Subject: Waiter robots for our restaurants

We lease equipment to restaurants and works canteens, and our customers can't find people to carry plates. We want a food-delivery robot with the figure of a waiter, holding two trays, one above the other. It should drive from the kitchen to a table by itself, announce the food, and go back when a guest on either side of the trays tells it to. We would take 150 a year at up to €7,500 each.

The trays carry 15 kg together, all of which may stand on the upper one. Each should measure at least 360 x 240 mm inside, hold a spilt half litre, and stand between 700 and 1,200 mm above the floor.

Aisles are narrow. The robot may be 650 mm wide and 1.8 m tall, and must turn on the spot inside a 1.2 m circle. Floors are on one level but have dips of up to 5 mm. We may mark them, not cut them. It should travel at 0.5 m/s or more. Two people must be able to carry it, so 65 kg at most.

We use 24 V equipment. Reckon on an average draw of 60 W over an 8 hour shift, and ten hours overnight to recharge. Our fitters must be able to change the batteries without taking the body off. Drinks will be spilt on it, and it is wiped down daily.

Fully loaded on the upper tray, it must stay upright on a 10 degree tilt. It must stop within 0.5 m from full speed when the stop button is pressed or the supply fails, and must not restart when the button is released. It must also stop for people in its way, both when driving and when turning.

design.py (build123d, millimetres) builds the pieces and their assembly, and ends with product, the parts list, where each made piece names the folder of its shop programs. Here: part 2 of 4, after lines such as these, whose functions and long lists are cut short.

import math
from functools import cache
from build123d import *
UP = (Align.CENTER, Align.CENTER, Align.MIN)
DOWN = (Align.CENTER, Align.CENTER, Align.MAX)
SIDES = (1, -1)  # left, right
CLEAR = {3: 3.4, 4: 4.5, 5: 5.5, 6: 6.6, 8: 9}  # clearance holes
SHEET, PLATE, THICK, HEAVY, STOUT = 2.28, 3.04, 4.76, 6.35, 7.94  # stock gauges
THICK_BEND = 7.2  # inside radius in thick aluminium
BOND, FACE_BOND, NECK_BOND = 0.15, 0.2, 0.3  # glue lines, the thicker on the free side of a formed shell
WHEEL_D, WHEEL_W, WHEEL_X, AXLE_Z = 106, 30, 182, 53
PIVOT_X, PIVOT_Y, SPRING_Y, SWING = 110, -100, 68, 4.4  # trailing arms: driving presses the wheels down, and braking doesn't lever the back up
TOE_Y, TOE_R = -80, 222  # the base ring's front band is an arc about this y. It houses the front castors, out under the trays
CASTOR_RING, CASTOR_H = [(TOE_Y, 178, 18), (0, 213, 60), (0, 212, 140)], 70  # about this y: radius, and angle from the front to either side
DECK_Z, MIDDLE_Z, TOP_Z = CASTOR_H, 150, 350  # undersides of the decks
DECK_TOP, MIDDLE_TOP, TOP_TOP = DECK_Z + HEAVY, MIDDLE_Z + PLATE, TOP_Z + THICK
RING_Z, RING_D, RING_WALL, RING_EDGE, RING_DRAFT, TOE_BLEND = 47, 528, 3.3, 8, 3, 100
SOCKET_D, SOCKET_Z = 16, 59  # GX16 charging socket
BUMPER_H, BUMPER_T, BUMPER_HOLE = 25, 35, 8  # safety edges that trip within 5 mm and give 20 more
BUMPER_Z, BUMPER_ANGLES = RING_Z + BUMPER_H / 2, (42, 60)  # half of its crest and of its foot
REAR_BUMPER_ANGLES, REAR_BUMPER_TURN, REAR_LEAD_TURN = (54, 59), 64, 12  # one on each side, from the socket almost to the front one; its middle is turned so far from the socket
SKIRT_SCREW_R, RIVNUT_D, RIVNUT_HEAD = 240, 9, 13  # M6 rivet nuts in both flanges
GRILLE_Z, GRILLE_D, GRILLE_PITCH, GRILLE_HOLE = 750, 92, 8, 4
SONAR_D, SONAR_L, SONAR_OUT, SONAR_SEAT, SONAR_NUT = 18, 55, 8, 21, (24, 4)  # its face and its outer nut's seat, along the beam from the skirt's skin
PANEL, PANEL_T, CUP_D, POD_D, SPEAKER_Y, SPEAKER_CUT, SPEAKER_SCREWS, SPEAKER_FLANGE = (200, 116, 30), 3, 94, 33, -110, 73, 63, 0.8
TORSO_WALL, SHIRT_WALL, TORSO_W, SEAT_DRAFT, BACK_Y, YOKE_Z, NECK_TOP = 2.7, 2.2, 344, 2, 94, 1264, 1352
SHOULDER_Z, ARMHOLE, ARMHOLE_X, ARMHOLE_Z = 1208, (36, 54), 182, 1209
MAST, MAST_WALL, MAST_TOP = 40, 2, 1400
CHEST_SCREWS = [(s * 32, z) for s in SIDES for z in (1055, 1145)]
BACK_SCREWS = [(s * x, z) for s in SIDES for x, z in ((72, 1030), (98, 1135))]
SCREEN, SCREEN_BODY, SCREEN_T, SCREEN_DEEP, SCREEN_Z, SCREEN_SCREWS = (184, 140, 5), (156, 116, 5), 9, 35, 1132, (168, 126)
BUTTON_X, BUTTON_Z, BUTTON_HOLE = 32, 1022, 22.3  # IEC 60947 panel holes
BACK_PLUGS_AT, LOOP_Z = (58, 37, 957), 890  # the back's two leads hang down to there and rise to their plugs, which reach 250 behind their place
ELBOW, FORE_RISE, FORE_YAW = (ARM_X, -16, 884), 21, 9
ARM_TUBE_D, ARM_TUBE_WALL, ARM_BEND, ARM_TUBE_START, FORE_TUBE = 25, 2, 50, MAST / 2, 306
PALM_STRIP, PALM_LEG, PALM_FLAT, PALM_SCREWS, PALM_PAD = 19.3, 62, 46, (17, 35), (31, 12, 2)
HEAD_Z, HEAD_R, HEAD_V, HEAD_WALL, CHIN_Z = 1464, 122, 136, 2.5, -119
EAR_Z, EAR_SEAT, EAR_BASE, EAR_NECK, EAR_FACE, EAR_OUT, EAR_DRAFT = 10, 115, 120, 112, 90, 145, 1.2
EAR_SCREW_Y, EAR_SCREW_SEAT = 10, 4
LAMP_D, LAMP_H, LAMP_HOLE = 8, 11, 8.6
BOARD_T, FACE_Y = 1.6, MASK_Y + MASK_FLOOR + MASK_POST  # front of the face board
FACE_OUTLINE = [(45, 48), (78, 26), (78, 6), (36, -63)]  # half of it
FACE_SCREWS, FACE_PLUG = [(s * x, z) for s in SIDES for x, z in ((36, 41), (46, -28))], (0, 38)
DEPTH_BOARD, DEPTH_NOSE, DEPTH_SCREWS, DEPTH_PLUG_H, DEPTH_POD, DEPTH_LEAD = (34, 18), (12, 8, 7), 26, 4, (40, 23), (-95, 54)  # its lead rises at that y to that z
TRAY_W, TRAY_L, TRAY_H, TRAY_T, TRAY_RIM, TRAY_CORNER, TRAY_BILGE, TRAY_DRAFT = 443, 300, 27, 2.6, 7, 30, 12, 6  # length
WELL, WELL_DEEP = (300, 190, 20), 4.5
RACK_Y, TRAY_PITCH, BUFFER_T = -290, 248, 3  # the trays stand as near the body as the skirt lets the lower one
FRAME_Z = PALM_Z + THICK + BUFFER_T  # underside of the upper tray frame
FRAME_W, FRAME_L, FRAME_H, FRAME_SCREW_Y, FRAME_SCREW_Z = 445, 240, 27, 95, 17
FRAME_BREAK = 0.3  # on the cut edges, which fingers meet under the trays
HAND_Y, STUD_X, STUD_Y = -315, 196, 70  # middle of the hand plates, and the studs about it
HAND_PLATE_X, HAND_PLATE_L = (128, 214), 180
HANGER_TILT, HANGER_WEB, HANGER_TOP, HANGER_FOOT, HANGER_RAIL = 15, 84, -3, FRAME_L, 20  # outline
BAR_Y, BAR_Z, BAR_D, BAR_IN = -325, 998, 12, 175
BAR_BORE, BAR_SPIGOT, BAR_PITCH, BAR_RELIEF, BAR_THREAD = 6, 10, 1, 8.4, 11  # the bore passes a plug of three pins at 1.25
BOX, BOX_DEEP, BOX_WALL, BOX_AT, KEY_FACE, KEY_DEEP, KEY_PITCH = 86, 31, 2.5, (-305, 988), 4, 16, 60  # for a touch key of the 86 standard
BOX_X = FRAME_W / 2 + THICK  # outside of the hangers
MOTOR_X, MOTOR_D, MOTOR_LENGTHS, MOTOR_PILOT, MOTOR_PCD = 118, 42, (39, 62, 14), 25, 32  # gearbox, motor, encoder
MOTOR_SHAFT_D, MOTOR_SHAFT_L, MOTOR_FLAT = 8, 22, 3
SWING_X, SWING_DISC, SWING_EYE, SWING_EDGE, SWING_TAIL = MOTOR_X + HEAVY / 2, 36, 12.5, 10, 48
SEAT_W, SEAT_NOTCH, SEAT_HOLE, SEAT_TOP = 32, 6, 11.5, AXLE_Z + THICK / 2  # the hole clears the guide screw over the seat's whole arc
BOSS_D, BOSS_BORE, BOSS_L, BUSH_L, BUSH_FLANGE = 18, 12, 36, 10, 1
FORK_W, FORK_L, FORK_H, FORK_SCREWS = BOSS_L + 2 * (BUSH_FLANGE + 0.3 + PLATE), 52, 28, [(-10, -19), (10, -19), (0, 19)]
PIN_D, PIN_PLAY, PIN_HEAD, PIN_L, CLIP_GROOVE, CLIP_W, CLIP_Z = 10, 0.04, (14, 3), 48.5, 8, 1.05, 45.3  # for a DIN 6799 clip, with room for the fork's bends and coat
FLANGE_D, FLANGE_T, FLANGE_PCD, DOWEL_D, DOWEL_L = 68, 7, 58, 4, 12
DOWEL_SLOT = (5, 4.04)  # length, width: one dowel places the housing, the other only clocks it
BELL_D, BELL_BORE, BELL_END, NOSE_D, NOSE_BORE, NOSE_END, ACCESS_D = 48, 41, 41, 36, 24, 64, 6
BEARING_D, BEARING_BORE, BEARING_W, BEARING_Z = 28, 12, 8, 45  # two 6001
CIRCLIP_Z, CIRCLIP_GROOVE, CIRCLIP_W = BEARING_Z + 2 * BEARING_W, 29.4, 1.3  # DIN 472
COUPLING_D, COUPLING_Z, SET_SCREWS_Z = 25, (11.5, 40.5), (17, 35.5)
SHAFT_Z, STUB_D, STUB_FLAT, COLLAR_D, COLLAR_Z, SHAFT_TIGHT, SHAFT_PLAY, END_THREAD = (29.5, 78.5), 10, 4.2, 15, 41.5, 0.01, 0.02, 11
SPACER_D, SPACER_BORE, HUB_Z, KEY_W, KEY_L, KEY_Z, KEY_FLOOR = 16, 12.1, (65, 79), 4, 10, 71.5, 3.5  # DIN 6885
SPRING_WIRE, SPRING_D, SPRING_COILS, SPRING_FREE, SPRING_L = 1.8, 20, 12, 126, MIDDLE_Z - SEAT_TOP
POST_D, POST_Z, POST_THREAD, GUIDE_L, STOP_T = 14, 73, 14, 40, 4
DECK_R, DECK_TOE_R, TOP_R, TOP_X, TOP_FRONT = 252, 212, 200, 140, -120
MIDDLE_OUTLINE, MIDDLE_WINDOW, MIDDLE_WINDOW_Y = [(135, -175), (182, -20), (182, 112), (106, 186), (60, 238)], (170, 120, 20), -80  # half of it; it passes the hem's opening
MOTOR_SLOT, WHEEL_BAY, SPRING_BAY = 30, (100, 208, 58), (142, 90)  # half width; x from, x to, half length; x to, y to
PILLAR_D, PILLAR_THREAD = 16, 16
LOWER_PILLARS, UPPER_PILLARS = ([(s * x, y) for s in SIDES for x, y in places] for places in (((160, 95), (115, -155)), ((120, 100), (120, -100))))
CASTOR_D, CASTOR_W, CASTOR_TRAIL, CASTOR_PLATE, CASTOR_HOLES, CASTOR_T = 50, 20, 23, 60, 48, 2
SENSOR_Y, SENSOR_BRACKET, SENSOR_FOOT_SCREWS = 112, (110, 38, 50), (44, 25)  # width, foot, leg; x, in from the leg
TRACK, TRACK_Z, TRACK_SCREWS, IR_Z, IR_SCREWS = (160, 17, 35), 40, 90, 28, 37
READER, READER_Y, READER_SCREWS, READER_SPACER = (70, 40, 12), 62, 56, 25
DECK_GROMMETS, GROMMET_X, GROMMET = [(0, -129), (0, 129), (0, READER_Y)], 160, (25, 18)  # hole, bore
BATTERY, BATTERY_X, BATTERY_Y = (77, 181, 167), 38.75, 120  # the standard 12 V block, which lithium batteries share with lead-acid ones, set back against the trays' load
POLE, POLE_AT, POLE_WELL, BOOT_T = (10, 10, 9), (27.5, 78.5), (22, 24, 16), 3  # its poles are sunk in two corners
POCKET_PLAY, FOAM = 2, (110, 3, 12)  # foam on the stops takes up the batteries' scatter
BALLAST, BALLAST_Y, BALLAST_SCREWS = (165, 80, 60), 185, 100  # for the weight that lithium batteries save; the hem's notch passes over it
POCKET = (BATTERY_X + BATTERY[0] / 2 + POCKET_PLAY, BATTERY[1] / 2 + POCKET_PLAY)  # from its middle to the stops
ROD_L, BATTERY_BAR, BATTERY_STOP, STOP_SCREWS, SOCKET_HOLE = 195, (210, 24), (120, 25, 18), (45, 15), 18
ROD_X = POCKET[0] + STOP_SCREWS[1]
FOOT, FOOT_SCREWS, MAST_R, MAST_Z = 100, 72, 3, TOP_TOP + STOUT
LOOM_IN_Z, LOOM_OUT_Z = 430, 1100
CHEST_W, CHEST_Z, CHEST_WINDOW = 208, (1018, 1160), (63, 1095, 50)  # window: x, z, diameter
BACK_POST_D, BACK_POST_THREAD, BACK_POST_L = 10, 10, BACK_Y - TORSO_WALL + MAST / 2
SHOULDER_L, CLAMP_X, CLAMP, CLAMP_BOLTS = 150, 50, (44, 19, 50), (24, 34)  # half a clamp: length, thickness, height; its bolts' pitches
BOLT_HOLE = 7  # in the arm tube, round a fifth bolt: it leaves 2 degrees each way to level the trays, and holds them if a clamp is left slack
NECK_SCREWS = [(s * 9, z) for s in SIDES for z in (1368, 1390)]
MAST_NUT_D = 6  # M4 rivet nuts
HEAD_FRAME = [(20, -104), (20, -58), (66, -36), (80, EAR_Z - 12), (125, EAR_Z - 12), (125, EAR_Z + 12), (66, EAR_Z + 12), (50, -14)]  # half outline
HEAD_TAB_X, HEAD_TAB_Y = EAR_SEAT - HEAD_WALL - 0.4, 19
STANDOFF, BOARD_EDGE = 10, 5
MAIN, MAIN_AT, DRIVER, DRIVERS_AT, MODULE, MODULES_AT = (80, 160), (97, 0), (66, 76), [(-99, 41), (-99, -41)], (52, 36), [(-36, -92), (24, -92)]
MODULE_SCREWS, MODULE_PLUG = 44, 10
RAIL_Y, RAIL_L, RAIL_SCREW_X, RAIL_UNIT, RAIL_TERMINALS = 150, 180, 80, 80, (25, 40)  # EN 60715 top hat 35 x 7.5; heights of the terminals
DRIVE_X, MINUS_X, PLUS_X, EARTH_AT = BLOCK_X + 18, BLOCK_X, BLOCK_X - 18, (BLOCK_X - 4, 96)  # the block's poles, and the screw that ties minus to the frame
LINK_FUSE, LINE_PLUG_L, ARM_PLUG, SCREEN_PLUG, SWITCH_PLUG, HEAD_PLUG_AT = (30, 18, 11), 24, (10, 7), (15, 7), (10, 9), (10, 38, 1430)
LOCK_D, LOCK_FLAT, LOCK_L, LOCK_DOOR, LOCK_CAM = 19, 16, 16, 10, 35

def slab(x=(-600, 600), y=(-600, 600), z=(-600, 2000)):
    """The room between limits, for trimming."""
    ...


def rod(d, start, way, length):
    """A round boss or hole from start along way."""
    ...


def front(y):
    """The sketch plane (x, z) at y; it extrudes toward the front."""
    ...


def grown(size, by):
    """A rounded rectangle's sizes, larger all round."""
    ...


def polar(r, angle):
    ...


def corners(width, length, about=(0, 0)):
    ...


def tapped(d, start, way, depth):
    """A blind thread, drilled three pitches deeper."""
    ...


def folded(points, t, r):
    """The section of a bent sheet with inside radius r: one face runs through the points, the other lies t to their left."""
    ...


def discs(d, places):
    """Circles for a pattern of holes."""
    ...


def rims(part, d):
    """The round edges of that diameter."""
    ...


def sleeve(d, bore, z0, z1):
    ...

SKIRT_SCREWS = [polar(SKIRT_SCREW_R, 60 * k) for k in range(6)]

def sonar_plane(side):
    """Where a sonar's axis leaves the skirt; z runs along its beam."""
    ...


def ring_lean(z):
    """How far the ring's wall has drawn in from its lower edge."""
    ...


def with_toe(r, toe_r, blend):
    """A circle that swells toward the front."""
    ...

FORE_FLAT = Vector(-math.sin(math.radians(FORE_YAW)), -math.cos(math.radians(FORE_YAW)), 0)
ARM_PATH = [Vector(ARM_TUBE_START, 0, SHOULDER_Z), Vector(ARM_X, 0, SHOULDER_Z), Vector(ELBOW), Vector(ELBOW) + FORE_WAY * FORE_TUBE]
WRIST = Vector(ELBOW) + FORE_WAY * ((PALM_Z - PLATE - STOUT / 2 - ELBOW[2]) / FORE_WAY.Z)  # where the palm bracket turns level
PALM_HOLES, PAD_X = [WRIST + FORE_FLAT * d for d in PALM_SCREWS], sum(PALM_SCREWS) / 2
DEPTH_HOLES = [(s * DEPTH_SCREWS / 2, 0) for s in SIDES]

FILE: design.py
# Trays

def tray_body(inset):
    """What the tray's underside holds, or its face with inset; z = 0 is the underside of the floor."""
    slope = math.tan(math.radians(TRAY_DRAFT))
    with BuildPart() as body:
        with BuildSketch(Plane.XY.offset(inset)):
            RectangleRounded(*grown((TRAY_W, TRAY_L, TRAY_CORNER), -TRAY_RIM - inset - (TRAY_H - inset) * slope))
        extrude(amount=TRAY_H - TRAY_T, taper=-TRAY_DRAFT)
        fillet(body.edges().group_by(Axis.Z)[0], TRAY_BILGE - inset)
        with BuildSketch(Plane.XY.offset(inset - WELL_DEEP)):  # the well that seats it in its frame
            RectangleRounded(*grown(WELL, -WELL_DEEP - inset * math.tan(math.radians(22.5))))
        extrude(amount=WELL_DEEP, taper=-45)
    return body.part


def make_tray():
    with BuildPart() as tray:
        with BuildSketch(Plane.XY.offset(TRAY_H - TRAY_T)):
            RectangleRounded(TRAY_W, TRAY_L, TRAY_CORNER)
        extrude(amount=TRAY_T)
        add(tray_body(0))
        add(tray_body(TRAY_T), mode=Mode.SUBTRACT)
    return tray.part


# Drive units

FLANGE_SCREWS = [polar(FLANGE_PCD / 2, 45 + 90 * k) for k in range(4)]
MOTOR_SCREWS = [polar(MOTOR_PCD / 2, 45 + 90 * k) for k in range(4)]


def make_swing_plate():
    """Drawn about the axle; x runs to the robot's back."""
    eye = PIVOT_Y
    with BuildPart() as plate:
        with BuildSketch() as outline:
            Circle(SWING_DISC)
            with Locations((eye, 0)):
                Circle(SWING_EYE)
            Polygon((eye, SWING_EDGE), (eye, -SWING_EDGE), (0, -2.5 * SWING_EDGE), (0, -SWING_EDGE), (SWING_TAIL, -SWING_EDGE), (SWING_TAIL, SWING_EDGE), align=None)
            fillet([v for v in outline.vertices() if eye < v.X < SWING_DISC - 0.1], 4)
            add([*discs(BOSS_D + 0.2, [(eye, 0)]), *discs(MOTOR_PILOT, [(0, 0)]), *discs(CLEAR[4], MOTOR_SCREWS), *discs(5, FLANGE_SCREWS),
                 *discs(DOWEL_D, [(s * FLANGE_PCD / 2, 0) for s in SIDES])], mode=Mode.SUBTRACT)
        extrude(amount=HEAVY)
    return plate.part


def make_pivot_boss():
    with BuildPart() as boss:
        Cylinder(BOSS_D / 2, BOSS_L, align=UP)
        Hole(BOSS_BORE / 2)
        chamfer(rims(boss, BOSS_D), 0.4)
    return boss.part


def make_spring_seat():
    root = SWING_TAIL - SPRING_Y
    with BuildPart() as seat:
        with BuildSketch():
            Circle(SEAT_W / 2)
            Rectangle(SEAT_W, SEAT_NOTCH - root, align=(Align.CENTER, Align.MAX))
            with Locations((0, root)):  # the swing plate's tail lies in this notch
                Rectangle(HEAVY + 0.2, SEAT_NOTCH, align=(Align.CENTER, Align.MAX), mode=Mode.SUBTRACT)
            Circle(SEAT_HOLE / 2, mode=Mode.SUBTRACT)
        extrude(amount=THICK)
    return seat.part


def make_pivot_fork():
    """Hangs under the deck, whose underside is z = 0."""
    x = FORK_W / 2
    with BuildPart() as fork:
        extrude(Plane.XZ * folded([(x, -FORK_H), (x, 0), (-x, 0), (-x, -FORK_H)], PLATE, PLATE), FORK_L / 2, both=True)
        fillet(fork.edges().filter_by(Axis.X).group_by(Axis.Z)[0], 6)
        add([rod(CLEAR[5], (x, y, 0), (0, 0, -1), PLATE) for x, y in FORK_SCREWS], mode=Mode.SUBTRACT)
        add(rod(PIN_D, (-FORK_W, 0, AXLE_Z - DECK_Z), (1, 0, 0), 2 * FORK_W), mode=Mode.SUBTRACT)
    return fork.part


def make_pivot_pin():
    with BuildPart() as pin:
        Cylinder(PIN_HEAD[0] / 2, PIN_HEAD[1], align=DOWN)
        Cylinder((PIN_D - PIN_PLAY) / 2, PIN_L, align=UP)
        chamfer(pin.edges().group_by(Axis.Z)[-1], 0.8)
        add(sleeve(PIN_D, CLIP_GROOVE, CLIP_Z, CLIP_Z + CLIP_W), mode=Mode.SUBTRACT)
    return pin.part


def make_bearing_housing():
    """A bell over the coupling, and a nose with both bearings."""
    with BuildPart() as housing:
        with BuildSketch(Plane.XZ):
            steps = [(BELL_BORE, HEAVY), (FLANGE_D, HEAVY), (FLANGE_D, HEAVY + FLANGE_T), (BELL_D, HEAVY + FLANGE_T), (BELL_D, BEARING_Z), (NOSE_D, BEARING_Z), (NOSE_D, NOSE_END),
                     (BEARING_D, NOSE_END), (BEARING_D, BEARING_Z), (NOSE_BORE, BEARING_Z), (NOSE_BORE, BELL_END), (BELL_BORE, BELL_END)]
            Polygon(*[(d / 2, z) for d, z in steps], align=None)
        revolve(axis=Axis.Z)
        chamfer([rims(housing, d)[-1] for d in (BEARING_D, NOSE_D, BELL_D, FLANGE_D)] + [rims(housing, BELL_BORE)[0]], 0.5)
        add(sleeve(CIRCLIP_GROOVE, BEARING_D - 1, CIRCLIP_Z, CIRCLIP_Z + CIRCLIP_W), mode=Mode.SUBTRACT)
        with BuildSketch(Plane.XY.offset(HEAVY)):
            add([*discs(CLEAR[5], FLANGE_SCREWS), *discs(DOWEL_D, [(0, -FLANGE_PCD / 2)])])
            with Locations((0, FLANGE_PCD / 2)):
                SlotOverall(*DOWEL_SLOT, rotation=90)
        extrude(amount=FLANGE_T, mode=Mode.SUBTRACT)
        add(rod(ACCESS_D, (0, 0, SET_SCREWS_Z[1]), (1, 0, 0), BELL_D), mode=Mode.SUBTRACT)  # for the coupling's set screw
    return housing.part


def make_wheel_shaft():
    with BuildPart() as shaft:
        for d, z0, z1 in ((STUB_D - SHAFT_PLAY, SHAFT_Z[0], COLLAR_Z), (COLLAR_D, COLLAR_Z, BEARING_Z), (BEARING_BORE + SHAFT_TIGHT, BEARING_Z, CIRCLIP_Z), (BEARING_BORE - SHAFT_PLAY, CIRCLIP_Z, SHAFT_Z[1])):
            add(rod(d, (0, 0, z0), (0, 0, 1), z1 - z0))
        chamfer(shaft.edges().group_by(Axis.Z)[0] + shaft.edges().group_by(Axis.Z)[-1], 0.5)
        add(slab(x=(STUB_FLAT, STUB_D), z=(0, COUPLING_Z[1])), mode=Mode.SUBTRACT)
        with BuildSketch(Plane.YZ.offset(KEY_FLOOR)):
            with Locations((0, KEY_Z)):
                SlotOverall(KEY_L, KEY_W, rotation=90)
        extrude(amount=KEY_W, mode=Mode.SUBTRACT)
        add(tapped(4, (0, 0, SHAFT_Z[1]), (0, 0, -1), END_THREAD), mode=Mode.SUBTRACT)
    return shaft.part


def make_wheel_spacer():
    with BuildPart() as spacer:
        Cylinder(SPACER_D / 2, HUB_Z[0] - CIRCLIP_Z, align=UP)
        Hole(SPACER_BORE / 2)
    return spacer.part


def make_spring():
    with BuildPart() as spring:
        Cylinder(SPRING_D / 2, SPRING_L, align=UP)
        Hole(SPRING_D / 2 - SPRING_WIRE)
    return spring.part


def post(d, length, thread, depth):
    """A bar that is tapped at both ends."""
    with BuildPart() as bar:
        Cylinder(d / 2, length, align=UP)
        chamfer(rims(bar, d), 0.5)
        add([tapped(thread, (0, 0, 0), (0, 0, 1), depth), tapped(thread, (0, 0, length), (0, 0, -1), depth)], mode=Mode.SUBTRACT)
    return bar.part


def make_spring_post():
    return post(POST_D, MIDDLE_Z - POST_Z, 6, POST_THREAD)


# Chassis

def make_lower_pillar():
    return post(PILLAR_D, MIDDLE_Z - DECK_TOP, 8, PILLAR_THREAD)


def make_upper_pillar():
    return post(PILLAR_D, TOP_Z - MIDDLE_TOP, 8, PILLAR_THREAD)


def make_ballast():
    """A sawn length of flat bar, screwed on from below like the pillars."""
    with BuildPart() as ballast:
        Box(*BALLAST, align=UP)
        chamfer(ballast.edges(), 1)
        add([tapped(8, (s * BALLAST_SCREWS / 2, 0, 0), (0, 0, 1), PILLAR_THREAD) for s in SIDES], mode=Mode.SUBTRACT)
    return ballast.part


CASTOR_SEATS = [Pos(0, y) * Rot(0, 0, s * angle) * Pos(0, -r, DECK_Z) for y, r, angle in CASTOR_RING for s in SIDES]
CASTORS = [tuple(seat.position)[:2] for seat in CASTOR_SEATS]
CASTOR_SCREWS = [tuple((seat * Pos(p)).position)[:2] for seat in CASTOR_SEATS for p in corners(CASTOR_HOLES, CASTOR_HOLES)]
PIVOT_SCREWS = [(s * PIVOT_X + x, PIVOT_Y + y) for s in SIDES for x, y in FORK_SCREWS]
SENSOR_SCREWS = corners(2 * SENSOR_FOOT_SCREWS[0], 2 * (SENSOR_Y - SENSOR_FOOT_SCREWS[1]))
READER_HOLES = [(s * READER_SCREWS / 2, READER_Y) for s in SIDES]
BALLAST_HOLES = [(s * BALLAST_SCREWS / 2, BALLAST_Y) for s in SIDES]
SPRINGS, RODS = [(s * SWING_X, SPRING_Y) for s in SIDES], [(s * ROD_X, BATTERY_Y) for s in SIDES]
BATTERY_STOP_SCREWS = corners(2 * STOP_SCREWS[0], 2 * (POCKET[1] + STOP_SCREWS[1]), (0, BATTERY_Y)) + corners(2 * ROD_X, 2 * STOP_SCREWS[0], (0, BATTERY_Y))
LINK_AT = (0, BATTERY_Y + POCKET[1] + STOP_SCREWS[1])  # the fuse between the batteries, on the rear stop's foot
RAIL_SCREWS = [(s * RAIL_SCREW_X, RAIL_Y) for s in SIDES]


def board_holes(size, about=(0, 0)):
    return corners(size[0] - 2 * BOARD_EDGE, size[1] - 2 * BOARD_EDGE, about)


STANDOFFS = [*board_holes(MAIN, MAIN_AT), *(p for at in DRIVERS_AT for p in board_holes(DRIVER, at)), *((x + s * MODULE_SCREWS / 2, y) for x, y in MODULES_AT for s in SIDES)]


def make_bottom_deck():
    inner, outer, half = WHEEL_BAY
    bay = [(inner, -MOTOR_SLOT), (inner, -half), (outer, -half), (outer, half), (SPRING_BAY[0], half), SPRING_BAY, (inner, SPRING_BAY[1]), (inner, MOTOR_SLOT)]
    with BuildPart() as deck:
        with BuildSketch() as outline:
            add(with_toe(DECK_R, DECK_TOE_R, TOE_BLEND))
            Polygon(*bay, *[(-x, y) for x, y in bay[::-1]], align=None, mode=Mode.SUBTRACT)
            fillet(outline.face().inner_wires()[0].vertices(), 6)
            for d, places in ((CLEAR[6], SKIRT_SCREWS), (6, CASTOR_SCREWS), (CLEAR[8], LOWER_PILLARS + BALLAST_HOLES), (5, PIVOT_SCREWS), (4, SENSOR_SCREWS + READER_HOLES), (GROMMET[0], DECK_GROMMETS)):
                add(discs(d, places), mode=Mode.SUBTRACT)
        extrude(amount=HEAVY)
    return deck.part


def make_middle_deck():
    with BuildPart() as deck:
        with BuildSketch() as outline:
            Polygon(*MIDDLE_OUTLINE, *[(-x, y) for x, y in MIDDLE_OUTLINE[::-1]], align=None)
            fillet(outline.vertices(), 15)
            with Locations((0, MIDDLE_WINDOW_Y)):  # window to the motors' leads
                RectangleRounded(*MIDDLE_WINDOW, mode=Mode.SUBTRACT)
            for d, places in ((CLEAR[8], LOWER_PILLARS + UPPER_PILLARS), (CLEAR[6], SPRINGS + RODS), (3, [*BATTERY_STOP_SCREWS, LINK_AT]), (GROMMET[0], [(s * GROMMET_X, 0) for s in SIDES])):
                add(discs(d, places), mode=Mode.SUBTRACT)
        extrude(amount=PLATE)
    return deck.part


def make_top_deck():
    with BuildPart() as deck:
        with BuildSketch() as outline:
            Circle(TOP_R)
            with Locations((0, TOP_FRONT)):
                Rectangle(2 * TOP_X, 2 * TOP_R, align=(Align.CENTER, Align.MIN), mode=Mode.INTERSECT)
            fillet(outline.vertices().filter_by(lambda v: abs(v.X) > TOP_X - 1), 12)
            for d, places in ((CLEAR[8], UPPER_PILLARS + corners(FOOT_SCREWS, FOOT_SCREWS)), (3, STANDOFFS), (4, [*RAIL_SCREWS, EARTH_AT]), (SOCKET_HOLE, RODS)):
                add(discs(d, places), mode=Mode.SUBTRACT)
        extrude(amount=THICK)
    return deck.part


def make_sensor_bracket():
    """Aluminium, so as not to draw the tape's field. z = 0 is the deck's underside, y = 0 the track sensor's seat."""
    width, foot, leg = SENSOR_BRACKET
    with BuildPart() as bracket:
        extrude(Plane.YZ * folded([(THICK, -leg), (THICK, 0), (THICK - foot, 0)], THICK, THICK_BEND), width / 2, both=True)
        add([rod(CLEAR[4], (s * SENSOR_FOOT_SCREWS[0], -SENSOR_FOOT_SCREWS[1], 0), (0, 0, -1), THICK) for s in SIDES], mode=Mode.SUBTRACT)
        add([rod(d, (s * pitch / 2, 0, z - DECK_Z), (0, 1, 0), THICK) for s in SIDES for d, pitch, z in ((4, TRACK_SCREWS, TRACK_Z), (3, IR_SCREWS, IR_Z))], mode=Mode.SUBTRACT)
    return bracket.part


def make_battery_stop():
    width, foot, leg = BATTERY_STOP
    with BuildPart() as stop:
        extrude(Plane.YZ * folded([(0, leg), (0, 0), (foot, 0)], SHEET, SHEET), width / 2, both=True)
        add([rod(CLEAR[3 if s else 6], (s * STOP_SCREWS[0], STOP_SCREWS[1], 0), (0, 0, 1), SHEET) for s in (*SIDES, 0)], mode=Mode.SUBTRACT)
    return stop.part


def make_battery_bar():
    with BuildPart() as bar:
        with BuildSketch():
            RectangleRounded(*BATTERY_BAR, 6)
            add(discs(CLEAR[6], [(x, 0) for x, _ in RODS]), mode=Mode.SUBTRACT)
        extrude(amount=THICK)
    return bar.part


# Mast and skeleton

def make_mast_foot():
    with BuildPart() as foot:
        with BuildSketch():
            RectangleRounded(FOOT, FOOT, 10)
            add([*discs(8, corners(FOOT_SCREWS, FOOT_SCREWS)), *discs(20, [(0, 0)])], mode=Mode.SUBTRACT)
        extrude(amount=STOUT)
    return foot.part


def make_mast():
    with BuildPart() as mast:
        with BuildSketch(Plane.XY.offset(MAST_Z)):
            RectangleRounded(MAST, MAST, MAST_R)
            RectangleRounded(*grown((MAST, MAST, MAST_R), -MAST_WALL), mode=Mode.SUBTRACT)
        extrude(amount=MAST_TOP - MAST_Z)
        add([rod(GROMMET[0], (0, 0, LOOM_IN_Z), (1, 0, 0), MAST), rod(GROMMET[0], (0, 0, LOOM_OUT_Z), (0, 1, 0), MAST)], mode=Mode.SUBTRACT)
        add([rod(MAST_NUT_D, (x, 0, z), (0, -1, 0), MAST) for x, z in NECK_SCREWS], mode=Mode.SUBTRACT)
    return mast.part


def make_chest_plate():
    (low, high), (x, z, d) = CHEST_Z, CHEST_WINDOW
    with BuildPart() as plate:
        with BuildSketch() as outline:
            Polygon(*[(s * w, h) for s, w, h in ((1, 80, low), (1, CHEST_W / 2, 1110), (1, CHEST_W / 2, high), (-1, CHEST_W / 2, high), (-1, CHEST_W / 2, 1110), (-1, 80, low))], align=None)
            fillet(outline.vertices(), 8)
            add([*discs(CLEAR[4], CHEST_SCREWS + BACK_SCREWS), *discs(d, [(s * x, z) for s in SIDES])], mode=Mode.SUBTRACT)
        extrude(amount=PLATE)
    return plate.part


CLAMP_HOLES = [*corners(*CLAMP_BOLTS), (0, 0)]


def make_shoulder_bar():
    """Welded across the mast's front, and tapped for both arms' clamps."""
    with BuildPart() as bar:
        with BuildSketch():
            RectangleRounded(SHOULDER_L, CLAMP[2], 4)
            add(discs(6, [(s * CLAMP_X + x, z) for s in SIDES for x, z in CLAMP_HOLES]), mode=Mode.SUBTRACT)
        extrude(amount=STOUT)
    return bar.part


def make_shoulder_clamp():
    """Half of a clamp, drawn about the arm tube's axis, x. The halves stay 2 apart, so their bolts squeeze the tube."""
    with BuildPart() as clamp:
        with Locations((0, MAST / 2, 0)):
            Box(*CLAMP, align=(Align.CENTER, Align.MAX, Align.CENTER))
        add(rod(ARM_TUBE_D, (-CLAMP[0] / 2, 0, 0), (1, 0, 0), CLAMP[0]), mode=Mode.SUBTRACT)
        add([rod(CLEAR[6], (x, 0, z), (0, 1, 0), MAST / 2) for x, z in CLAMP_HOLES], mode=Mode.SUBTRACT)
    return clamp.part


def make_back_post():
    return post(BACK_POST_D, BACK_POST_L, 4, BACK_POST_THREAD)


def make_head_frame():
    """Drawn about the head's middle; its two tabs take the ears' screws, which draw them out against the shells."""
    x, y = HEAD_TAB_X, -MAST / 2 - THICK
    with BuildPart() as frame:
        with BuildSketch(front(HEAD_TAB_Y)) as outline:
            Polygon(*HEAD_FRAME, *[(-x, z) for x, z in HEAD_FRAME[::-1]], align=None)
            fillet(outline.vertices(), 4)
            add(discs(CLEAR[4], [(x, z - HEAD_Z) for x, z in NECK_SCREWS]), mode=Mode.SUBTRACT)
        extrude(amount=60)
        extrude(folded([(-x, HEAD_TAB_Y), (-x, y), (x, y), (x, HEAD_TAB_Y)], THICK, THICK_BEND), 150, both=True, mode=Mode.INTERSECT)
        add([rod(4, (-150, s * EAR_SCREW_Y, EAR_Z), (1, 0, 0), 300) for s in SIDES], mode=Mode.SUBTRACT)
    return frame.part


def arm_tube(side):
    with BuildPart() as tube:
        with BuildLine():
            FilletPolyline(*[(side * p.X, p.Y, p.Z) for p in ARM_PATH], radius=ARM_BEND)
        with BuildSketch(Plane.YZ.offset(side * ARM_TUBE_START)):
            with Locations((0, SHOULDER_Z)):
                Circle(ARM_TUBE_D / 2)
                Circle(ARM_TUBE_D / 2 - ARM_TUBE_WALL, mode=Mode.SUBTRACT)
        sweep()
        add(rod(BOLT_HOLE, (side * CLAMP_X, -ARM_TUBE_D, SHOULDER_Z), (0, 1, 0), 2 * ARM_TUBE_D), mode=Mode.SUBTRACT)
    return tube.part


def make_arm_tube_left():
    return arm_tube(1)


def make_arm_tube_right():
    return arm_tube(-1)


def make_palm_bracket():
    """Welded into the arm tube's end. Drawn about the wrist; x runs to the finger tips."""
    leg, under = Vector(polar(PALM_LEG, 180 + FORE_RISE)), Vector(polar(STOUT / 2, FORE_RISE - 90))
    knee = (STOUT / 2 * math.tan(math.radians(FORE_RISE / 2)), -STOUT / 2)
    with BuildPart() as bracket:
        extrude(Plane.XZ * folded([leg + under, knee, (PALM_FLAT, -STOUT / 2)], STOUT, 8), PALM_STRIP / 2, both=True)
        add([rod(5, (x, 0, -STOUT), (0, 0, 1), 2 * STOUT) for x in PALM_SCREWS], mode=Mode.SUBTRACT)
    return bracket.part


def make_palm_pad():
    """Lies in the palm's window and is as thick as its wall, which hand plate and bracket clamp without crushing it."""
    with BuildPart() as pad:
        with BuildSketch():
            RectangleRounded(*PALM_PAD)
            add(discs(CLEAR[5], [(x - PAD_X, 0) for x in PALM_SCREWS]), mode=Mode.SUBTRACT)
        extrude(amount=PLATE)
    return pad.part


# Tray rack

def hand_plate(side):
    with BuildPart() as plate:
        with BuildSketch() as outline:
            inner, outer = HAND_PLATE_X
            points = [(outer, HAND_PLATE_L / 2), (STUD_X - 18, HAND_PLATE_L / 2), (inner, 0), (inner, 20 - HAND_PLATE_L / 2), (STUD_X - 18, -HAND_PLATE_L / 2), (outer, -HAND_PLATE_L / 2)]
            Polygon(*[(side * x, y) for x, y in points[::side]], align=None)
            fillet(outline.vertices(), 8)
            add(discs(CLEAR[5], [(side * STUD_X, v * STUD_Y) for v in SIDES]), mode=Mode.SUBTRACT)
        extrude(amount=THICK)
        with Locations(*[(side * p.X, p.Y - HAND_Y, THICK) for p in PALM_HOLES]):
            CounterSinkHole(CLEAR[5] / 2, 5.6, counter_sink_angle=90)
    return plate.part


def make_hand_plate_left():
    return hand_plate(1)


def make_hand_plate_right():
    return hand_plate(-1)

FRAME_STUDS = corners(2 * STUD_X, 2 * STUD_Y, (0, HAND_Y - RACK_Y))


def tray_frame_as_bent():
    x = FRAME_W / 2
    with BuildPart() as frame:
        extrude(Plane.XZ * folded([(-x, FRAME_H), (-x, 0), (x, 0), (x, FRAME_H)], THICK, THICK_BEND), FRAME_L / 2, both=True)
        fillet(frame.edges().filter_by(Axis.X).group_by(Axis.Z)[-1], 6)
        with BuildSketch():
            RectangleRounded(*grown(WELL, 0.5))
            add(discs(5, FRAME_STUDS))
        extrude(amount=THICK, mode=Mode.SUBTRACT)
        add([rod(4, (-x, v * FRAME_SCREW_Y, FRAME_SCREW_Z), (1, 0, 0), FRAME_W) for v in SIDES], mode=Mode.SUBTRACT)
    return frame.part


def make_tray_frame():
    with BuildPart() as frame:
        add(tray_frame_as_bent())
        chamfer([edge for edge in frame.edges() if not edge.is_closed and round(edge.length, 2) not in (THICK, FRAME_L)], FRAME_BREAK)  # both sides of outline and window
    return frame.part


HANGER_SCREWS = [(v * FRAME_SCREW_Y, FRAME_SCREW_Z - k * TRAY_PITCH) for k in (0, 1) for v in SIDES]
KEY_SCREWS = [(BOX_AT[0] + v * KEY_PITCH / 2, BOX_AT[1]) for v in SIDES]


def make_hanger():
    """x runs to the robot's back and y up, from the middle of the upper frame's underside."""
    lean, y = TRAY_PITCH * math.tan(math.radians(HANGER_TILT)), FRAME_SCREW_Z
    with BuildPart() as hanger:
        with BuildSketch() as outline:
            with Locations((0, y), (0, y - TRAY_PITCH)):
                Rectangle(HANGER_FOOT, HANGER_RAIL)
            Polygon(*[(HANGER_TOP + s * HANGER_WEB / 2 - k * lean, y - k * TRAY_PITCH) for s, k in ((1, 0), (-1, 0), (-1, 1), (1, 1))], align=None)
            fillet(outline.vertices(), 4)
            for d, places in ((CLEAR[4], HANGER_SCREWS), (4, [(y - RACK_Y, z - FRAME_Z) for y, z in KEY_SCREWS]), (BAR_SPIGOT + 0.2, [(BAR_Y - RACK_Y, BAR_Z - FRAME_Z)])):
                add(discs(d, places), mode=Mode.SUBTRACT)
        extrude(amount=THICK)
    return hanger.part


def make_support_bar():
    """Hollow: the touch key's cable runs through it from the wrist. z = 0 is its shoulder at the hanger."""
    with BuildPart() as bar:
        Cylinder(BAR_D / 2, FRAME_W / 2 - BAR_IN, align=DOWN)
        Cylinder(BAR_SPIGOT / 2, BAR_THREAD, align=UP)
        chamfer(bar.edges().group_by(Axis.Z)[-1], 0.8)
        chamfer(bar.edges().group_by(Axis.Z)[0], 0.5)
        add(sleeve(BAR_D, BAR_RELIEF, 0, 2), mode=Mode.SUBTRACT)  # thread relief
        Hole(BAR_BORE / 2)
    return bar.part


def make_side_box():
    with BuildPart() as box:
        with BuildSketch():
            RectangleRounded(BOX, BOX, 5)
        extrude(amount=BOX_DEEP)
        offset(amount=-BOX_WALL, openings=box.faces().sort_by(Axis.Z)[-1])
        with GridLocations(KEY_PITCH, 0, 2, 1):
            Cylinder(4.4, BOX_DEEP, align=UP)
            Hole(CLEAR[4] / 2)
        with BuildSketch():  # room for the support bar's nut, on either side
            add(discs(19.2, [(s * (BAR_Y - BOX_AT[0]), BAR_Z - BOX_AT[1]) for s in SIDES]))
        extrude(amount=BOX_WALL, mode=Mode.SUBTRACT)
    return box.part


# Circuit boards, bare

def board(size):
    with BuildPart() as plate:
        with BuildSketch():
            RectangleRounded(*size, 3)
            add(discs(3.2, board_holes(size)), mode=Mode.SUBTRACT)
        extrude(amount=BOARD_T)
    return plate.part


def make_main_board():
    return board(MAIN)


def make_driver_board():
    return board(DRIVER)


def make_face_board():
    with BuildPart() as plate:
        with BuildSketch() as outline:
            Polygon(*FACE_OUTLINE[::-1], *[(-x, z) for x, z in FACE_OUTLINE], align=None)
            fillet(outline.vertices(), 3)
            add(discs(3.2, FACE_SCREWS), mode=Mode.SUBTRACT)
        extrude(amount=BOARD_T)
    return plate.part


# Standard parts

HEADS = {"ISO4762": {4: (7, 4), 5: (8.5, 5), 6: (10, 6), 8: (13, 8)}, "ISO7380": {3: (5.7, 1.65), 4: (7.6, 2.2), 5: (9.5, 2.75), 6: (10.5, 3.3), 8: (14, 4.4)},
         "ISO7045": {3: (5.6, 2.4)}, "TAPPING": {2.9: (5.5, 2.4)}, "ISO10642": {4: (8.96, 2.48), 5: (11.2, 3.1)}}  # diameter, height
NUTS = {"ISO4032 M6": (10, 5.2, 6), "ISO7040 M6": (10, 7, 6), "ISO7040 M5": (8, 6.2, 5), "ISO4035 M10x1": (16, 5, 10)}  # across flats, height, thread


def hexagon(flats, z0, z1):
    with BuildPart() as prism:
        with BuildSketch(Plane.XY.offset(z0)):
            RegularPolygon(flats / 2, 6, major_radius=False)
        extrude(amount=z1 - z0)
    return prism.part


@cache
def make_screw(standard):
    kind, size = standard.split()
    d, length = map(float, size.strip("M").split("x"))
    head, high = HEADS.get(kind, {}).get(d, (d, 0))
    with BuildPart() as screw:
        Cylinder(d / 2, length, align=DOWN)
        chamfer(screw.edges().group_by(Axis.Z)[0], 0.1 * d)
        if kind == "ISO10642":
            Cone(d / 2, head / 2, high, align=DOWN)
            high = 0
        elif high:
            Cylinder(head / 2, high, align=UP)
            fillet(screw.edges().group_by(Axis.Z)[-1], (0.1 if kind == "ISO4762" else 0.75) * high)
        if kind in ("ISO7045", "TAPPING"):
            with Locations((0, 0, high)), PolarLocations(0, 2, angular_range=180):
                Box(d, 0.2 * d, high, mode=Mode.SUBTRACT)
        elif kind != "ROD":
            add(hexagon({"ISO4762": 0.75, "ISO4026": 0.5}.get(kind, 0.625) * d, high - 0.35 * d, high), mode=Mode.SUBTRACT)
    return screw.part


@cache
def make_nut(flats, height, d):
    with BuildPart() as nut:
        add(hexagon(flats, 0, height))
        Hole(d / 2)
    return nut.part


@cache
def make_ring(d, bore, z0, z1):
    """Washers, spacers, inserts and bearing rings."""
    with BuildPart() as ring:
        add(sleeve(d, bore, z0, z1))
    return ring.part


@cache
def make_pin(d, length):
    with BuildPart() as pin:
        Cylinder(d / 2, length, align=UP)
        chamfer(pin.edges().group_by(Axis.Z)[-1], 0.4)
    return pin.part


@cache
def make_standoff(length):
    with BuildPart() as standoff:
        add(hexagon(5.5, 0, length))
        Cylinder(1.5, 6, align=DOWN)
        with Locations((0, 0, length)):
            Hole(1.5, 6)
    return standoff.part


@cache
def make_grommet(hole, bore, panel):
    with BuildPart() as grommet:
        add([sleeve(hole + 3, bore, z, z + 2) for z in (0, -panel - 2)])
        fillet(grommet.edges().group_by(Axis.Z)[0] + grommet.edges().group_by(Axis.Z)[-1], 0.8)
        add(sleeve(hole, bore, -panel, 0))
    return grommet.part


@cache
def make_rivet_nut():
    """As set in the skirt's flange."""
    with BuildPart() as nut:
        add([sleeve(RIVNUT_HEAD, 7.2, 0, 1.5), sleeve(RIVNUT_D, 7.2, -10, 0), sleeve(RIVNUT_D, 6, -16.5, -10)])
    return nut.part


@cache
def make_mast_nut():
    """A rivet nut whose small head sinks flush. The bulges of set rivet nuts are left off"""
    with BuildPart() as nut:
        add([sleeve(MAST_NUT_D, 4.6, -5, 0), sleeve(MAST_NUT_D, 4, -11.5, -5)])
    return nut.part


@cache
def make_bush():
    with BuildPart() as bush:
        add([sleeve(BOSS_D, PIN_D, 0, BUSH_FLANGE), sleeve(BOSS_BORE, PIN_D, BUSH_FLANGE - BUSH_L, 0)])
    return bush.part


def make_e_clip():
    with BuildPart() as clip:
        with BuildSketch():
            Circle(8)
            Circle(CLIP_GROOVE / 2, mode=Mode.SUBTRACT)
            Polygon((0, -2.6), (9, -5), (9, 5), (0, 2.6), align=None, mode=Mode.SUBTRACT)
        extrude(amount=1)
    return clip.part


def make_circlip():
    with BuildPart() as clip:
        with BuildSketch():
            Circle(CIRCLIP_GROOVE / 2)
            with Locations((0, -0.6)):
                Circle(12.4, mode=Mode.SUBTRACT)
            add(discs(4.6, [(s * 4.7, -11.2) for s in SIDES]))
            Rectangle(5.4, 20, align=(Align.CENTER, Align.MAX), mode=Mode.SUBTRACT)
            add(discs(2, [(s * 4.7, -11.2) for s in SIDES]), mode=Mode.SUBTRACT)
        extrude(amount=1.2)
    return clip.part


def make_key():
    with BuildPart() as key:
        with BuildSketch():
            SlotOverall(KEY_L, KEY_W)
        extrude(amount=KEY_W)
    return key.part


def make_guide_screw():
    """ISO 7379 shoulder screw."""
    with BuildPart() as screw:
        Cylinder(4, GUIDE_L, align=UP)
        Cylinder(3, 11, align=DOWN)
        add(rod(13, (0, 0, GUIDE_L), (0, 0, 1), 5.5))
        add(hexagon(4, GUIDE_L + 2.2, GUIDE_L + 5.5), mode=Mode.SUBTRACT)
    return screw.part


# Bought units

def make_motor_case():
    gearbox, can, encoder = MOTOR_LENGTHS
    with BuildPart() as case:
        for d, z, length in ((MOTOR_PILOT - 0.04, 2.5, 2.5), (MOTOR_D, 0, gearbox), (MOTOR_D - 1, -gearbox, can), (MOTOR_D - 4, -gearbox - can, encoder)):
            add(rod(d, (0, 0, z), (0, 0, -1), length))
        chamfer(case.edges().group_by(Axis.Z)[0], 2)
        add(rod(8, (0, 0, -gearbox - can - 6), (1, 0, 0), MOTOR_D / 2))  # cable outlet
        add([rod(4, (x, y, 0), (0, 0, -1), 8) for x, y in MOTOR_SCREWS], mode=Mode.SUBTRACT)
        add(rod(MOTOR_SHAFT_D + 0.1, (0, 0, 3), (0, 0, -1), 15), mode=Mode.SUBTRACT)
    return case.part


def make_motor_shaft():
    with BuildPart() as shaft:
        add(rod(MOTOR_SHAFT_D, (0, 0, -11.9), (0, 0, 1), MOTOR_SHAFT_L + 11.9))
        chamfer(shaft.edges().group_by(Axis.Z)[-1], 0.5)
        add(slab(x=(MOTOR_FLAT, 10), z=(7, 30)), mode=Mode.SUBTRACT)
    return shaft.part


def make_coupling():
    (z0, z1), middle = COUPLING_Z, sum(COUPLING_Z) / 2
    with BuildPart() as coupling:
        add([sleeve(COUPLING_D, MOTOR_SHAFT_D + 0.02, z0, middle), sleeve(COUPLING_D, STUB_D, middle, z1)])
        with Locations((0, 0, middle)), PolarLocations(COUPLING_D / 2, 6):  # the spider between the jaws
            Box(1.2, 4, 8, mode=Mode.SUBTRACT)
        add([rod(4, (0, 0, z), (1, 0, 0), COUPLING_D) for z in SET_SCREWS_Z], mode=Mode.SUBTRACT)
    return coupling.part


TREAD_Z, RIM_D = (WHEEL_X - MOTOR_X - WHEEL_W / 2, WHEEL_X - MOTOR_X + WHEEL_W / 2), WHEEL_D - 14


def make_wheel_rim():
    with BuildPart() as rim:
        add([sleeve(RIM_D, RIM_D - 7, *TREAD_Z), sleeve(RIM_D - 1, 25, HUB_Z[1] - 8, HUB_Z[1] - 3), sleeve(26, BEARING_BORE, *HUB_Z)])
        add(slab((0, KEY_FLOOR + KEY_W + 0.3), (-KEY_W / 2, KEY_W / 2)), mode=Mode.SUBTRACT)
        with PolarLocations(28, 6):
            Hole(8)
    return rim.part


def make_tyre():
    with BuildPart() as tyre:
        add(sleeve(WHEEL_D, RIM_D, *TREAD_Z))
        fillet(rims(tyre, WHEEL_D), 4)
    return tyre.part


CASTOR_AXLE = Plane((-CASTOR_TRAIL, 0, CASTOR_D / 2 - CASTOR_H), z_dir=(0, 1, 0))


@cache
def make_castor_plate():
    with BuildPart() as plate:
        with BuildSketch():
            RectangleRounded(CASTOR_PLATE, CASTOR_PLATE, 5)
            add(discs(6.2, corners(CASTOR_HOLES, CASTOR_HOLES)), mode=Mode.SUBTRACT)
        extrude(amount=-CASTOR_T)
        with Locations((0, 0, -CASTOR_T)):  # upper ball race
            Cone(18.4, 14.4, 3.9, align=DOWN)
        add([rod(8, (0, 0, -CASTOR_T), (0, 0, -1), 10.1), rod(11.6, (0, 0, -12.1), (0, 0, -1), 1.8)])  # king pin
    return plate.part


@cache
def make_castor_fork():
    with BuildPart() as fork:
        with BuildSketch(Plane.YZ):
            with Locations((0, -10 - CASTOR_H)):
                RectangleRounded(25 + 2 * CASTOR_T, 2 * CASTOR_H, 5)
                RectangleRounded(25, 2 * (CASTOR_H - CASTOR_T), 3, mode=Mode.SUBTRACT)
        extrude(amount=CASTOR_D, both=True)
        with BuildSketch(Plane.XZ):
            with Locations((-CASTOR_TRAIL, CASTOR_AXLE.origin.Z)):
                Circle(7.8)
            with Locations((0, -14)):
                Rectangle(40, 8)
            make_hull()
        extrude(amount=CASTOR_D, both=True, mode=Mode.INTERSECT)
        with Locations((0, 0, -10)):  # lower ball race
            Cone(20, 18.4, 4, align=UP)
            Cylinder(4.1, 20, mode=Mode.SUBTRACT)
        add([CASTOR_AXLE * part for part in (rod(6, (0, 0, -18.5), (0, 0, 1), 37), hexagon(10, 14.5, 18.4), hexagon(10, -18.4, -14.5))])
    return fork.part


@cache
def make_castor_wheel():
    with BuildPart(CASTOR_AXLE) as wheel:
        Cylinder(CASTOR_D / 2, CASTOR_W)
        fillet(rims(wheel, CASTOR_D), 3.2)
        with Locations(*[(0, 0, s * CASTOR_W / 2) for s in SIDES]):
            Cylinder(16.5, 12, mode=Mode.SUBTRACT)
        Cylinder(7.4, 24.6)
        Hole(3.1)
    return wheel.part


POLES = [(s * POLE_AT[0], POLE_AT[1], BATTERY[2] - POLE_WELL[2]) for s in SIDES]


def make_battery():
    with BuildPart() as battery:
        with BuildSketch():
            RectangleRounded(*BATTERY[:2], 3)
        extrude(amount=BATTERY[2])
        with Locations(*POLES):
            Box(*POLE_WELL, align=UP, mode=Mode.SUBTRACT)
            Box(*POLE, align=UP)
    return battery.part


def make_battery_pad():
    """In its stop's frame, as thick as before it is squeezed."""
    with BuildPart(Pos(0, 0, BATTERY_STOP[2])) as pad:
        Box(*FOAM, align=(Align.CENTER, Align.MAX, Align.MAX))
    return pad.part


def make_pole_boot():
    with BuildPart() as boot:
        Box(POLE[0] + 2 * BOOT_T, POLE[1] + 2 * BOOT_T, POLE[2] + BOOT_T, align=UP)
        fillet(boot.edges().filter_by(lambda edge: edge.center().Z > 0), 2)
        Box(*POLE, align=UP, mode=Mode.SUBTRACT)
        add(rod(4, (0, 0, POLE[2] / 2), (0, 1, 0), POLE[1]), mode=Mode.SUBTRACT)
    return boot.part


def make_link_fuse():
    with BuildPart() as holder:
        Box(*LINK_FUSE, align=UP)
        fillet(holder.edges().filter_by(Axis.Z), 3)
        Hole(CLEAR[3] / 2)
    return holder.part


def make_line_plug(section):
    """A mated pair that hangs in its lead, which runs along z."""
    with BuildPart() as plugs:
        Box(*section, LINE_PLUG_L)
        fillet(plugs.edges().filter_by(Axis.Z), 1.5)
    return plugs.part


def safety_edge(y, r, angles):
    """Hollow rubber with sloping end caps, as it lies on the ring's arc of radius r about that y, ahead of it; drawn solid"""
    with BuildPart() as edge:
        with BuildSketch(Plane.XY.offset(BUMPER_Z).shift_origin((0, y, BUMPER_Z))):
            with BuildLine():
                crest, foot = ([polar(radius, -90 + k * angle) for k in (1, 0, -1)] for radius, angle in zip((r + BUMPER_T, r - 1), angles))
                ThreePointArc(*crest)
                ThreePointArc(*foot)
                for k in (0, 2):
                    Line(crest[k], foot[k])
            make_face()
        extrude(amount=BUMPER_H / 2, both=True)
        fillet(rims(edge, 2 * (r + BUMPER_T)), 6)
        with Locations((0, y, BUMPER_Z)):
            Cone(*(r + BOND - ring_lean(BUMPER_Z + s * BUMPER_H) for s in (-1, 1)), 2 * BUMPER_H, mode=Mode.SUBTRACT)
    return edge.part


def make_bumper():
    return safety_edge(TOE_Y, TOE_R, BUMPER_ANGLES)


def make_rear_bumper():
    return safety_edge(0, RING_D / 2, REAR_BUMPER_ANGLES)


def make_face_lamp():
    """Its leads are left off"""
    with BuildPart() as lamp:
        Cylinder(LAMP_D / 2, LAMP_H, align=UP)
        fillet(lamp.edges().group_by(Axis.Z)[-1], LAMP_D / 2 - 0.1)
        Cylinder(LAMP_D / 2 + 0.5, 2, align=UP)
    return lamp.part


def make_track_sensor():
    """Its seat is y = 0."""
    with BuildPart() as sensor:
        Box(*TRACK, align=(Align.CENTER, Align.MAX, Align.CENTER))
        fillet(sensor.edges().filter_by(Axis.Y), 2)
        add([rod(CLEAR[4], (s * TRACK_SCREWS / 2, 0, 0), (0, -1, 0), TRACK[1]) for s in SIDES], mode=Mode.SUBTRACT)
    return sensor.part


def make_infrared_sensor():
    with BuildPart() as sensor:
        with BuildSketch():
            SlotCenterToCenter(IR_SCREWS, 7.5)
            add(discs(3.2, [(s * IR_SCREWS / 2, 0) for s in SIDES]), mode=Mode.SUBTRACT)
        extrude(amount=1.5)
        Box(29.5, 13, 11.5, align=UP)
        with GridLocations(19, 0, 2, 1):  # lenses
            Cylinder(3.5, 13.5, align=UP)
    return sensor.part


def make_depth_sensor():
    """The face of its nose is z = 0."""
    with BuildPart() as sensor:
        Box(*DEPTH_NOSE, align=DOWN)
        with GridLocations(5, 0, 2, 1):  # lenses
            Hole(1.5, 0.5)
        with BuildSketch(Plane.XY.offset(-DEPTH_NOSE[2])):
            RectangleRounded(*DEPTH_BOARD, 2)
            add(discs(3.2, DEPTH_HOLES), mode=Mode.SUBTRACT)
        extrude(amount=-BOARD_T)
        with Locations((0, 0, -DEPTH_NOSE[2] - BOARD_T)):  # socket
            Box(7, 4, DEPTH_PLUG_H, align=DOWN)
    return sensor.part


def make_card_reader():
    with BuildPart() as reader:
        with BuildSketch():
            RectangleRounded(*READER[:2], 4)
            add(discs(CLEAR[4], [(x, 0) for x, _ in READER_HOLES]), mode=Mode.SUBTRACT)
        extrude(amount=READER[2])
    return reader.part


def make_module():
    """A small bought board with a screened chip and two plugs."""
    with BuildPart() as module:
        with BuildSketch():
            RectangleRounded(*MODULE, 2)
            add(discs(3.2, [(s * MODULE_SCREWS / 2, 0) for s in SIDES]), mode=Mode.SUBTRACT)
        extrude(amount=BOARD_T)
        Box(24, 12, BOARD_T + 3, align=UP)
        with Locations((MODULE_PLUG, MODULE_PLUG + 2), (-MODULE_PLUG, -MODULE_PLUG - 2)):
            Box(12.4, 5.8, BOARD_T + 7, align=UP)
    return module.part


def make_rail():
    with BuildPart() as rail:
        extrude(Plane.YZ * folded([(-17.5, 6.5), (-13.5, 6.5), (-13.5, 0), (13.5, 0), (13.5, 6.5), (17.5, 6.5)], 1, 0.8), RAIL_L / 2, both=True)
        add([rod(CLEAR[4], (x, 0, 0), (0, 0, 1), 1) for x, _ in RAIL_SCREWS], mode=Mode.SUBTRACT)
    return rail.part


def rail_groove():
    return [slab(y=(-17.55, 17.55), z=(6.45, 7.5)), slab(y=(-16.9, 16.9), z=(0, 6.45))]


def make_end_clamp():
    with BuildPart() as clamp:
        add(slab((-4, 4), (-24, 24), (3.5, 35)))
        add(rail_groove(), mode=Mode.SUBTRACT)
    return clamp.part


def make_rail_unit(width, nose, lever=False):
    """A DIN 43880 housing or a slim terminal; z = 0 is the underside of its rail."""
    with BuildPart() as unit:
        add([slab((-width / 2, width / 2), (-half, half), (3.5, top)) for half, top in ((RAIL_UNIT / 2, 51.5), (22.5, nose))])
        add(rail_groove(), mode=Mode.SUBTRACT)
        if lever:
            add(slab((-5, 5), (-10, -4), (nose, nose + 8)))
        with Locations((0, 0, 51.5)), GridLocations(18, RAIL_UNIT - 16, max(round(width / 18), 1), 2):  # terminal screws
            Hole(3, 4)
    return unit.part


def make_speaker():
    with BuildPart() as speaker:
        with BuildSketch(Plane.XZ):  # dust cap, cone, roll, basket and magnet
            Polygon((0, -13), (9.6, -16.5), (28, 0.8), (31, 3), (35, 0.8), (35.8, 0), (28, -20), (25, -20), (25, -34), (0, -34), align=None)
        revolve(axis=Axis.Z)
        with BuildSketch():
            RectangleRounded(78, 78, 8)
            add([*discs(69, [(0, 0)]), *discs(4, corners(SPEAKER_SCREWS, SPEAKER_SCREWS))], mode=Mode.SUBTRACT)
        extrude(amount=SPEAKER_FLANGE)
        add(slab((-5, 5), (-33, -24), (-22, -20)))  # solder tags
    return speaker.part


def make_sonar():
    """Its face is z = 0."""
    with BuildPart() as sonar:
        Cylinder(SONAR_D / 2, SONAR_L, align=DOWN)
        chamfer(rims(sonar, SONAR_D), 0.8)
        Hole(7, 0.5)
    return sonar.part


def make_screen():
    with BuildPart() as screen:
        with BuildSketch():
            RectangleRounded(*SCREEN)
        extrude(amount=SCREEN_T)
        chamfer(screen.edges().group_by(Axis.Z)[-1], 1.5)
        with Locations((0, 0, SCREEN_T)):  # the glass lies below the bezel
            Box(154, 86, 2, mode=Mode.SUBTRACT)
        with BuildSketch():
            RectangleRounded(*SCREEN_BODY)
        extrude(amount=-SCREEN_DEEP)
        add([rod(3, (x, y, 0), (0, 0, 1), 7) for x, y in corners(*SCREEN_SCREWS)], mode=Mode.SUBTRACT)
    return screen.part


def make_button_body(collar, bore):
    """The fixed part of a 22 mm stop button or key switch."""
    with BuildPart() as body:
        Cylinder(14.8, collar, align=UP)
        fillet(body.edges().group_by(Axis.Z)[-1], 1.2)
        Cylinder(11, 13, align=DOWN)
        with Locations((0, 0, collar)):
            Hole(bore / 2, collar - 2)
    return body.part


def make_stop_head():
    with BuildPart() as head:
        add(rod(40, (0, 0, 20), (0, 0, 1), 19))
        fillet(head.edges().group_by(Axis.Z)[-1], 9.5)
        add(rod(18, (0, 0, 7), (0, 0, 1), 14))
    return head.part


def make_key_barrel():
    with BuildPart() as barrel:
        add(rod(19, (0, 0, 2.1), (0, 0, 1), 8.4))
        with BuildSketch(Plane.YZ):  # the key
            with Locations((0, 16)):
                Rectangle(8, 14)
            with Locations((0, 32)):
                RectangleRounded(24, 20, 7)
            add(discs(5, [(0, 37)]), mode=Mode.SUBTRACT)
        extrude(amount=1, both=True)
    return barrel.part


def make_button_nut():
    with BuildPart() as nut:
        add(sleeve(29, 22, -TORSO_WALL - 6, -TORSO_WALL))
        with PolarLocations(14.5, 12):
            Hole(1.4)
    return nut.part


def make_contact_block():
    with BuildPart() as block:
        add([slab((-14.8, 14.8), (-14.8, 14.8), (-19, -13)), slab((-4.9, 4.9), (-19, 19), (-47, -19))])
        with Locations((0, 0, -47)), GridLocations(0, 28, 1, 2):  # terminal screws
            Cylinder(3.2, 4, mode=Mode.SUBTRACT)
    return block.part


def make_cam_lock():
    with BuildPart() as lock:
        Cylinder(LOCK_D / 2, LOCK_L, align=DOWN)
        Box(LOCK_FLAT, LOCK_D, 2 * LOCK_L, mode=Mode.INTERSECT)
        Cylinder(11.5, 2.5, align=UP)
        chamfer(lock.edges().group_by(Axis.Z)[-1], 1)
        Box(2.3, 7.8, 20, mode=Mode.SUBTRACT)  # keyway
    return lock.part


def make_lock_cam():
    with BuildPart() as cam:
        with BuildSketch(Plane.XY.offset(-LOCK_L)):
            with Locations((0, LOCK_CAM / 2 - 4)):
                RectangleRounded(16, LOCK_CAM + 8, 3)
        extrude(amount=-2)
        add(hexagon(8, -LOCK_L - 5.5, -LOCK_L - 2))  # its screw
    return cam.part


def make_charging_socket():
    """The back of the panel is z = 0."""
    with BuildPart() as socket:
        add([rod(SOCKET_D, (0, 0, -7.5), (0, 0, 1), 19), rod(19, (0, 0, -2.5), (0, 0, 1), 2.5)])
        add(rod(13.2, (0, 0, 1), (0, 0, 1), 11), mode=Mode.SUBTRACT)
        add([rod(2, (s * 3, 0, -12), (0, 0, 1), 21.5) for s in SIDES])
    return socket.part


def make_touch_key():
    """The back of its face plate is z = 0."""
    with BuildPart() as key:
        with BuildSketch():
            RectangleRounded(BOX, BOX, 5)
        extrude(amount=KEY_FACE)
        chamfer(key.edges().group_by(Axis.Z)[-1], 1)
        Box(48, 48, KEY_DEEP, align=DOWN)
        with Locations((0, 0, KEY_FACE)), GridLocations(KEY_PITCH, 0, 2, 1):
            CounterSinkHole(CLEAR[4] / 2, 4.48, counter_sink_angle=90)
    return key.part


# Places

UPWARD, DOWNWARD, AHEAD, BEHIND = (0, 0, 1), (0, 0, -1), (0, -1, 0), (0, 1, 0)
HEAD = Pos(0, 0, HEAD_Z)
BATTERY_TOP = MIDDLE_TOP + BATTERY[2]
READER_Z = DECK_Z - READER_SPACER - READER[2]
FRAMES = [Pos(0, RACK_Y, FRAME_Z - k * TRAY_PITCH) for k in (0, 1)]
STUDS = [(x, RACK_Y + y) for x, y in FRAME_STUDS]
SPEAKER = front(SPEAKER_Y + SPEAKER_FLANGE).location * Pos(0, GRILLE_Z)
BATTERIES = [Pos(s * BATTERY_X, BATTERY_Y, MIDDLE_TOP) for s in SIDES]
STOPS = [Pos(0, BATTERY_Y, MIDDLE_TOP) * Rot(0, 0, turn) * Pos(0, POCKET[0 if turn % 180 else 1]) for turn in (0, 90, 180, 270)]
ARM_RISE = [Vector(45, 40, LOOM_OUT_Z), Vector(115, 30, 1226)]  # a key's lead, from the mast to the shoulder
BACK_PANEL = {name: Plane((x, BACK_Y, z), (-1, 0, 0), BEHIND).location for name, x, z in (("screen", 0, SCREEN_Z), ("stop", BUTTON_X, BUTTON_Z), ("key", -BUTTON_X, BUTTON_Z))}


def on(at, way=UPWARD, x=None):
    """A place whose z runs along way."""
    return Plane(origin=at, x_dir=x, z_dir=way).location


def level(places, z, way=UPWARD):
    return [on((x, y, z), way) for x, y in places]


def upright(places, y, way):
    return [on((x, y, z), way) for x, z in places]


def across(side):
    return side, 0, 0


def axles(*heights, places=((0, 0),)):
    """On the left and then the right drive unit: z outward from the motor's face, x upward."""
    return [on((s * MOTOR_X, 0, AXLE_Z), across(s), UPWARD) * Pos(x, y, z) for s in SIDES for z in heights for x, y in places]


def pivots(*offsets):
    """On both swing pivots, outward from the fork's middle."""
    return [on((s * (PIVOT_X + x), PIVOT_Y, AXLE_Z), across(s), UPWARD) for s in SIDES for x in offsets]


def sensors(x=0, y=0, z=DECK_Z):
    """On the front and then the rear sensor bracket: y outward."""
    return [Rot(0, 0, turn) * Pos(x, SENSOR_Y + y, z) for turn in (180, 0)]


def sonars(along):
    return [sonar_plane(s).offset(along).location for s in SIDES]


def arm_plug(side):
    low, high = (Vector(side * p.X, p.Y, p.Z) for p in ARM_RISE)
    return on(low + (high - low) * 0.6, high - low)


def back_plug(side):
    """The screen's is on the left, the switches' on the right."""
    return Pos(side * BACK_PLUGS_AT[0], *BACK_PLUGS_AT[1:])


def palm(side):
    return on((side * WRIST.X, WRIST.Y, WRIST.Z), UPWARD, (side * FORE_FLAT.X, FORE_FLAT.Y, 0))


def boxes(out):
    return [on((s * (BOX_X + out), *BOX_AT), across(s), (0, s, 0)) for s in SIDES]


CASTOR_PLACES = [Pos(x, y, DECK_Z) * Rot(0, 0, -90) for x, y in CASTORS]  # all trail
SHOULDER_HOLES = [(s * CLAMP_X + x, SHOULDER_Z + z) for x, z in CLAMP_HOLES for s in SIDES]
SCREWS = {  # standard, and where each head bears. Those in tapped metal, the guide screws too, go in with medium threadlocker
    "Motor screw": ("ISO4762 M4x12", axles(HEAVY, places=MOTOR_SCREWS)),
    "Housing screw": ("ISO4762 M5x12", axles(HEAVY + FLANGE_T, places=FLANGE_SCREWS)),
    "Coupling set screw": ("ISO4026 M4x8", [on((s * (MOTOR_X + z), 0, AXLE_Z + flat + 8)) for s in SIDES for z, flat in zip(SET_SCREWS_Z, (MOTOR_FLAT, STUB_FLAT))]),
    "Wheel screw": ("ISO7380 M4x10", axles(HUB_Z[1] + 1.5)),
    "Fork screw": ("ISO7380 M5x10", level(PIVOT_SCREWS, DECK_Z - PLATE, DOWNWARD)),
    "Castor screw": ("ISO7380 M6x8", level(CASTOR_SCREWS, DECK_Z - CASTOR_T, DOWNWARD)),
    "Sensor bracket screw": ("ISO7380 M4x10", level(SENSOR_SCREWS, DECK_Z - THICK, DOWNWARD)),
    "Track sensor screw": ("ISO7380 M4x25", [p * Rot(90, 0, 0) for s in SIDES for p in sensors(s * TRACK_SCREWS / 2, -TRACK[1], TRACK_Z)]),
    "Infrared sensor screw": ("ISO7045 M3x6", [p * Rot(-90, 0, 0) for s in SIDES for p in sensors(s * IR_SCREWS / 2, THICK + 1.5, IR_Z)]),
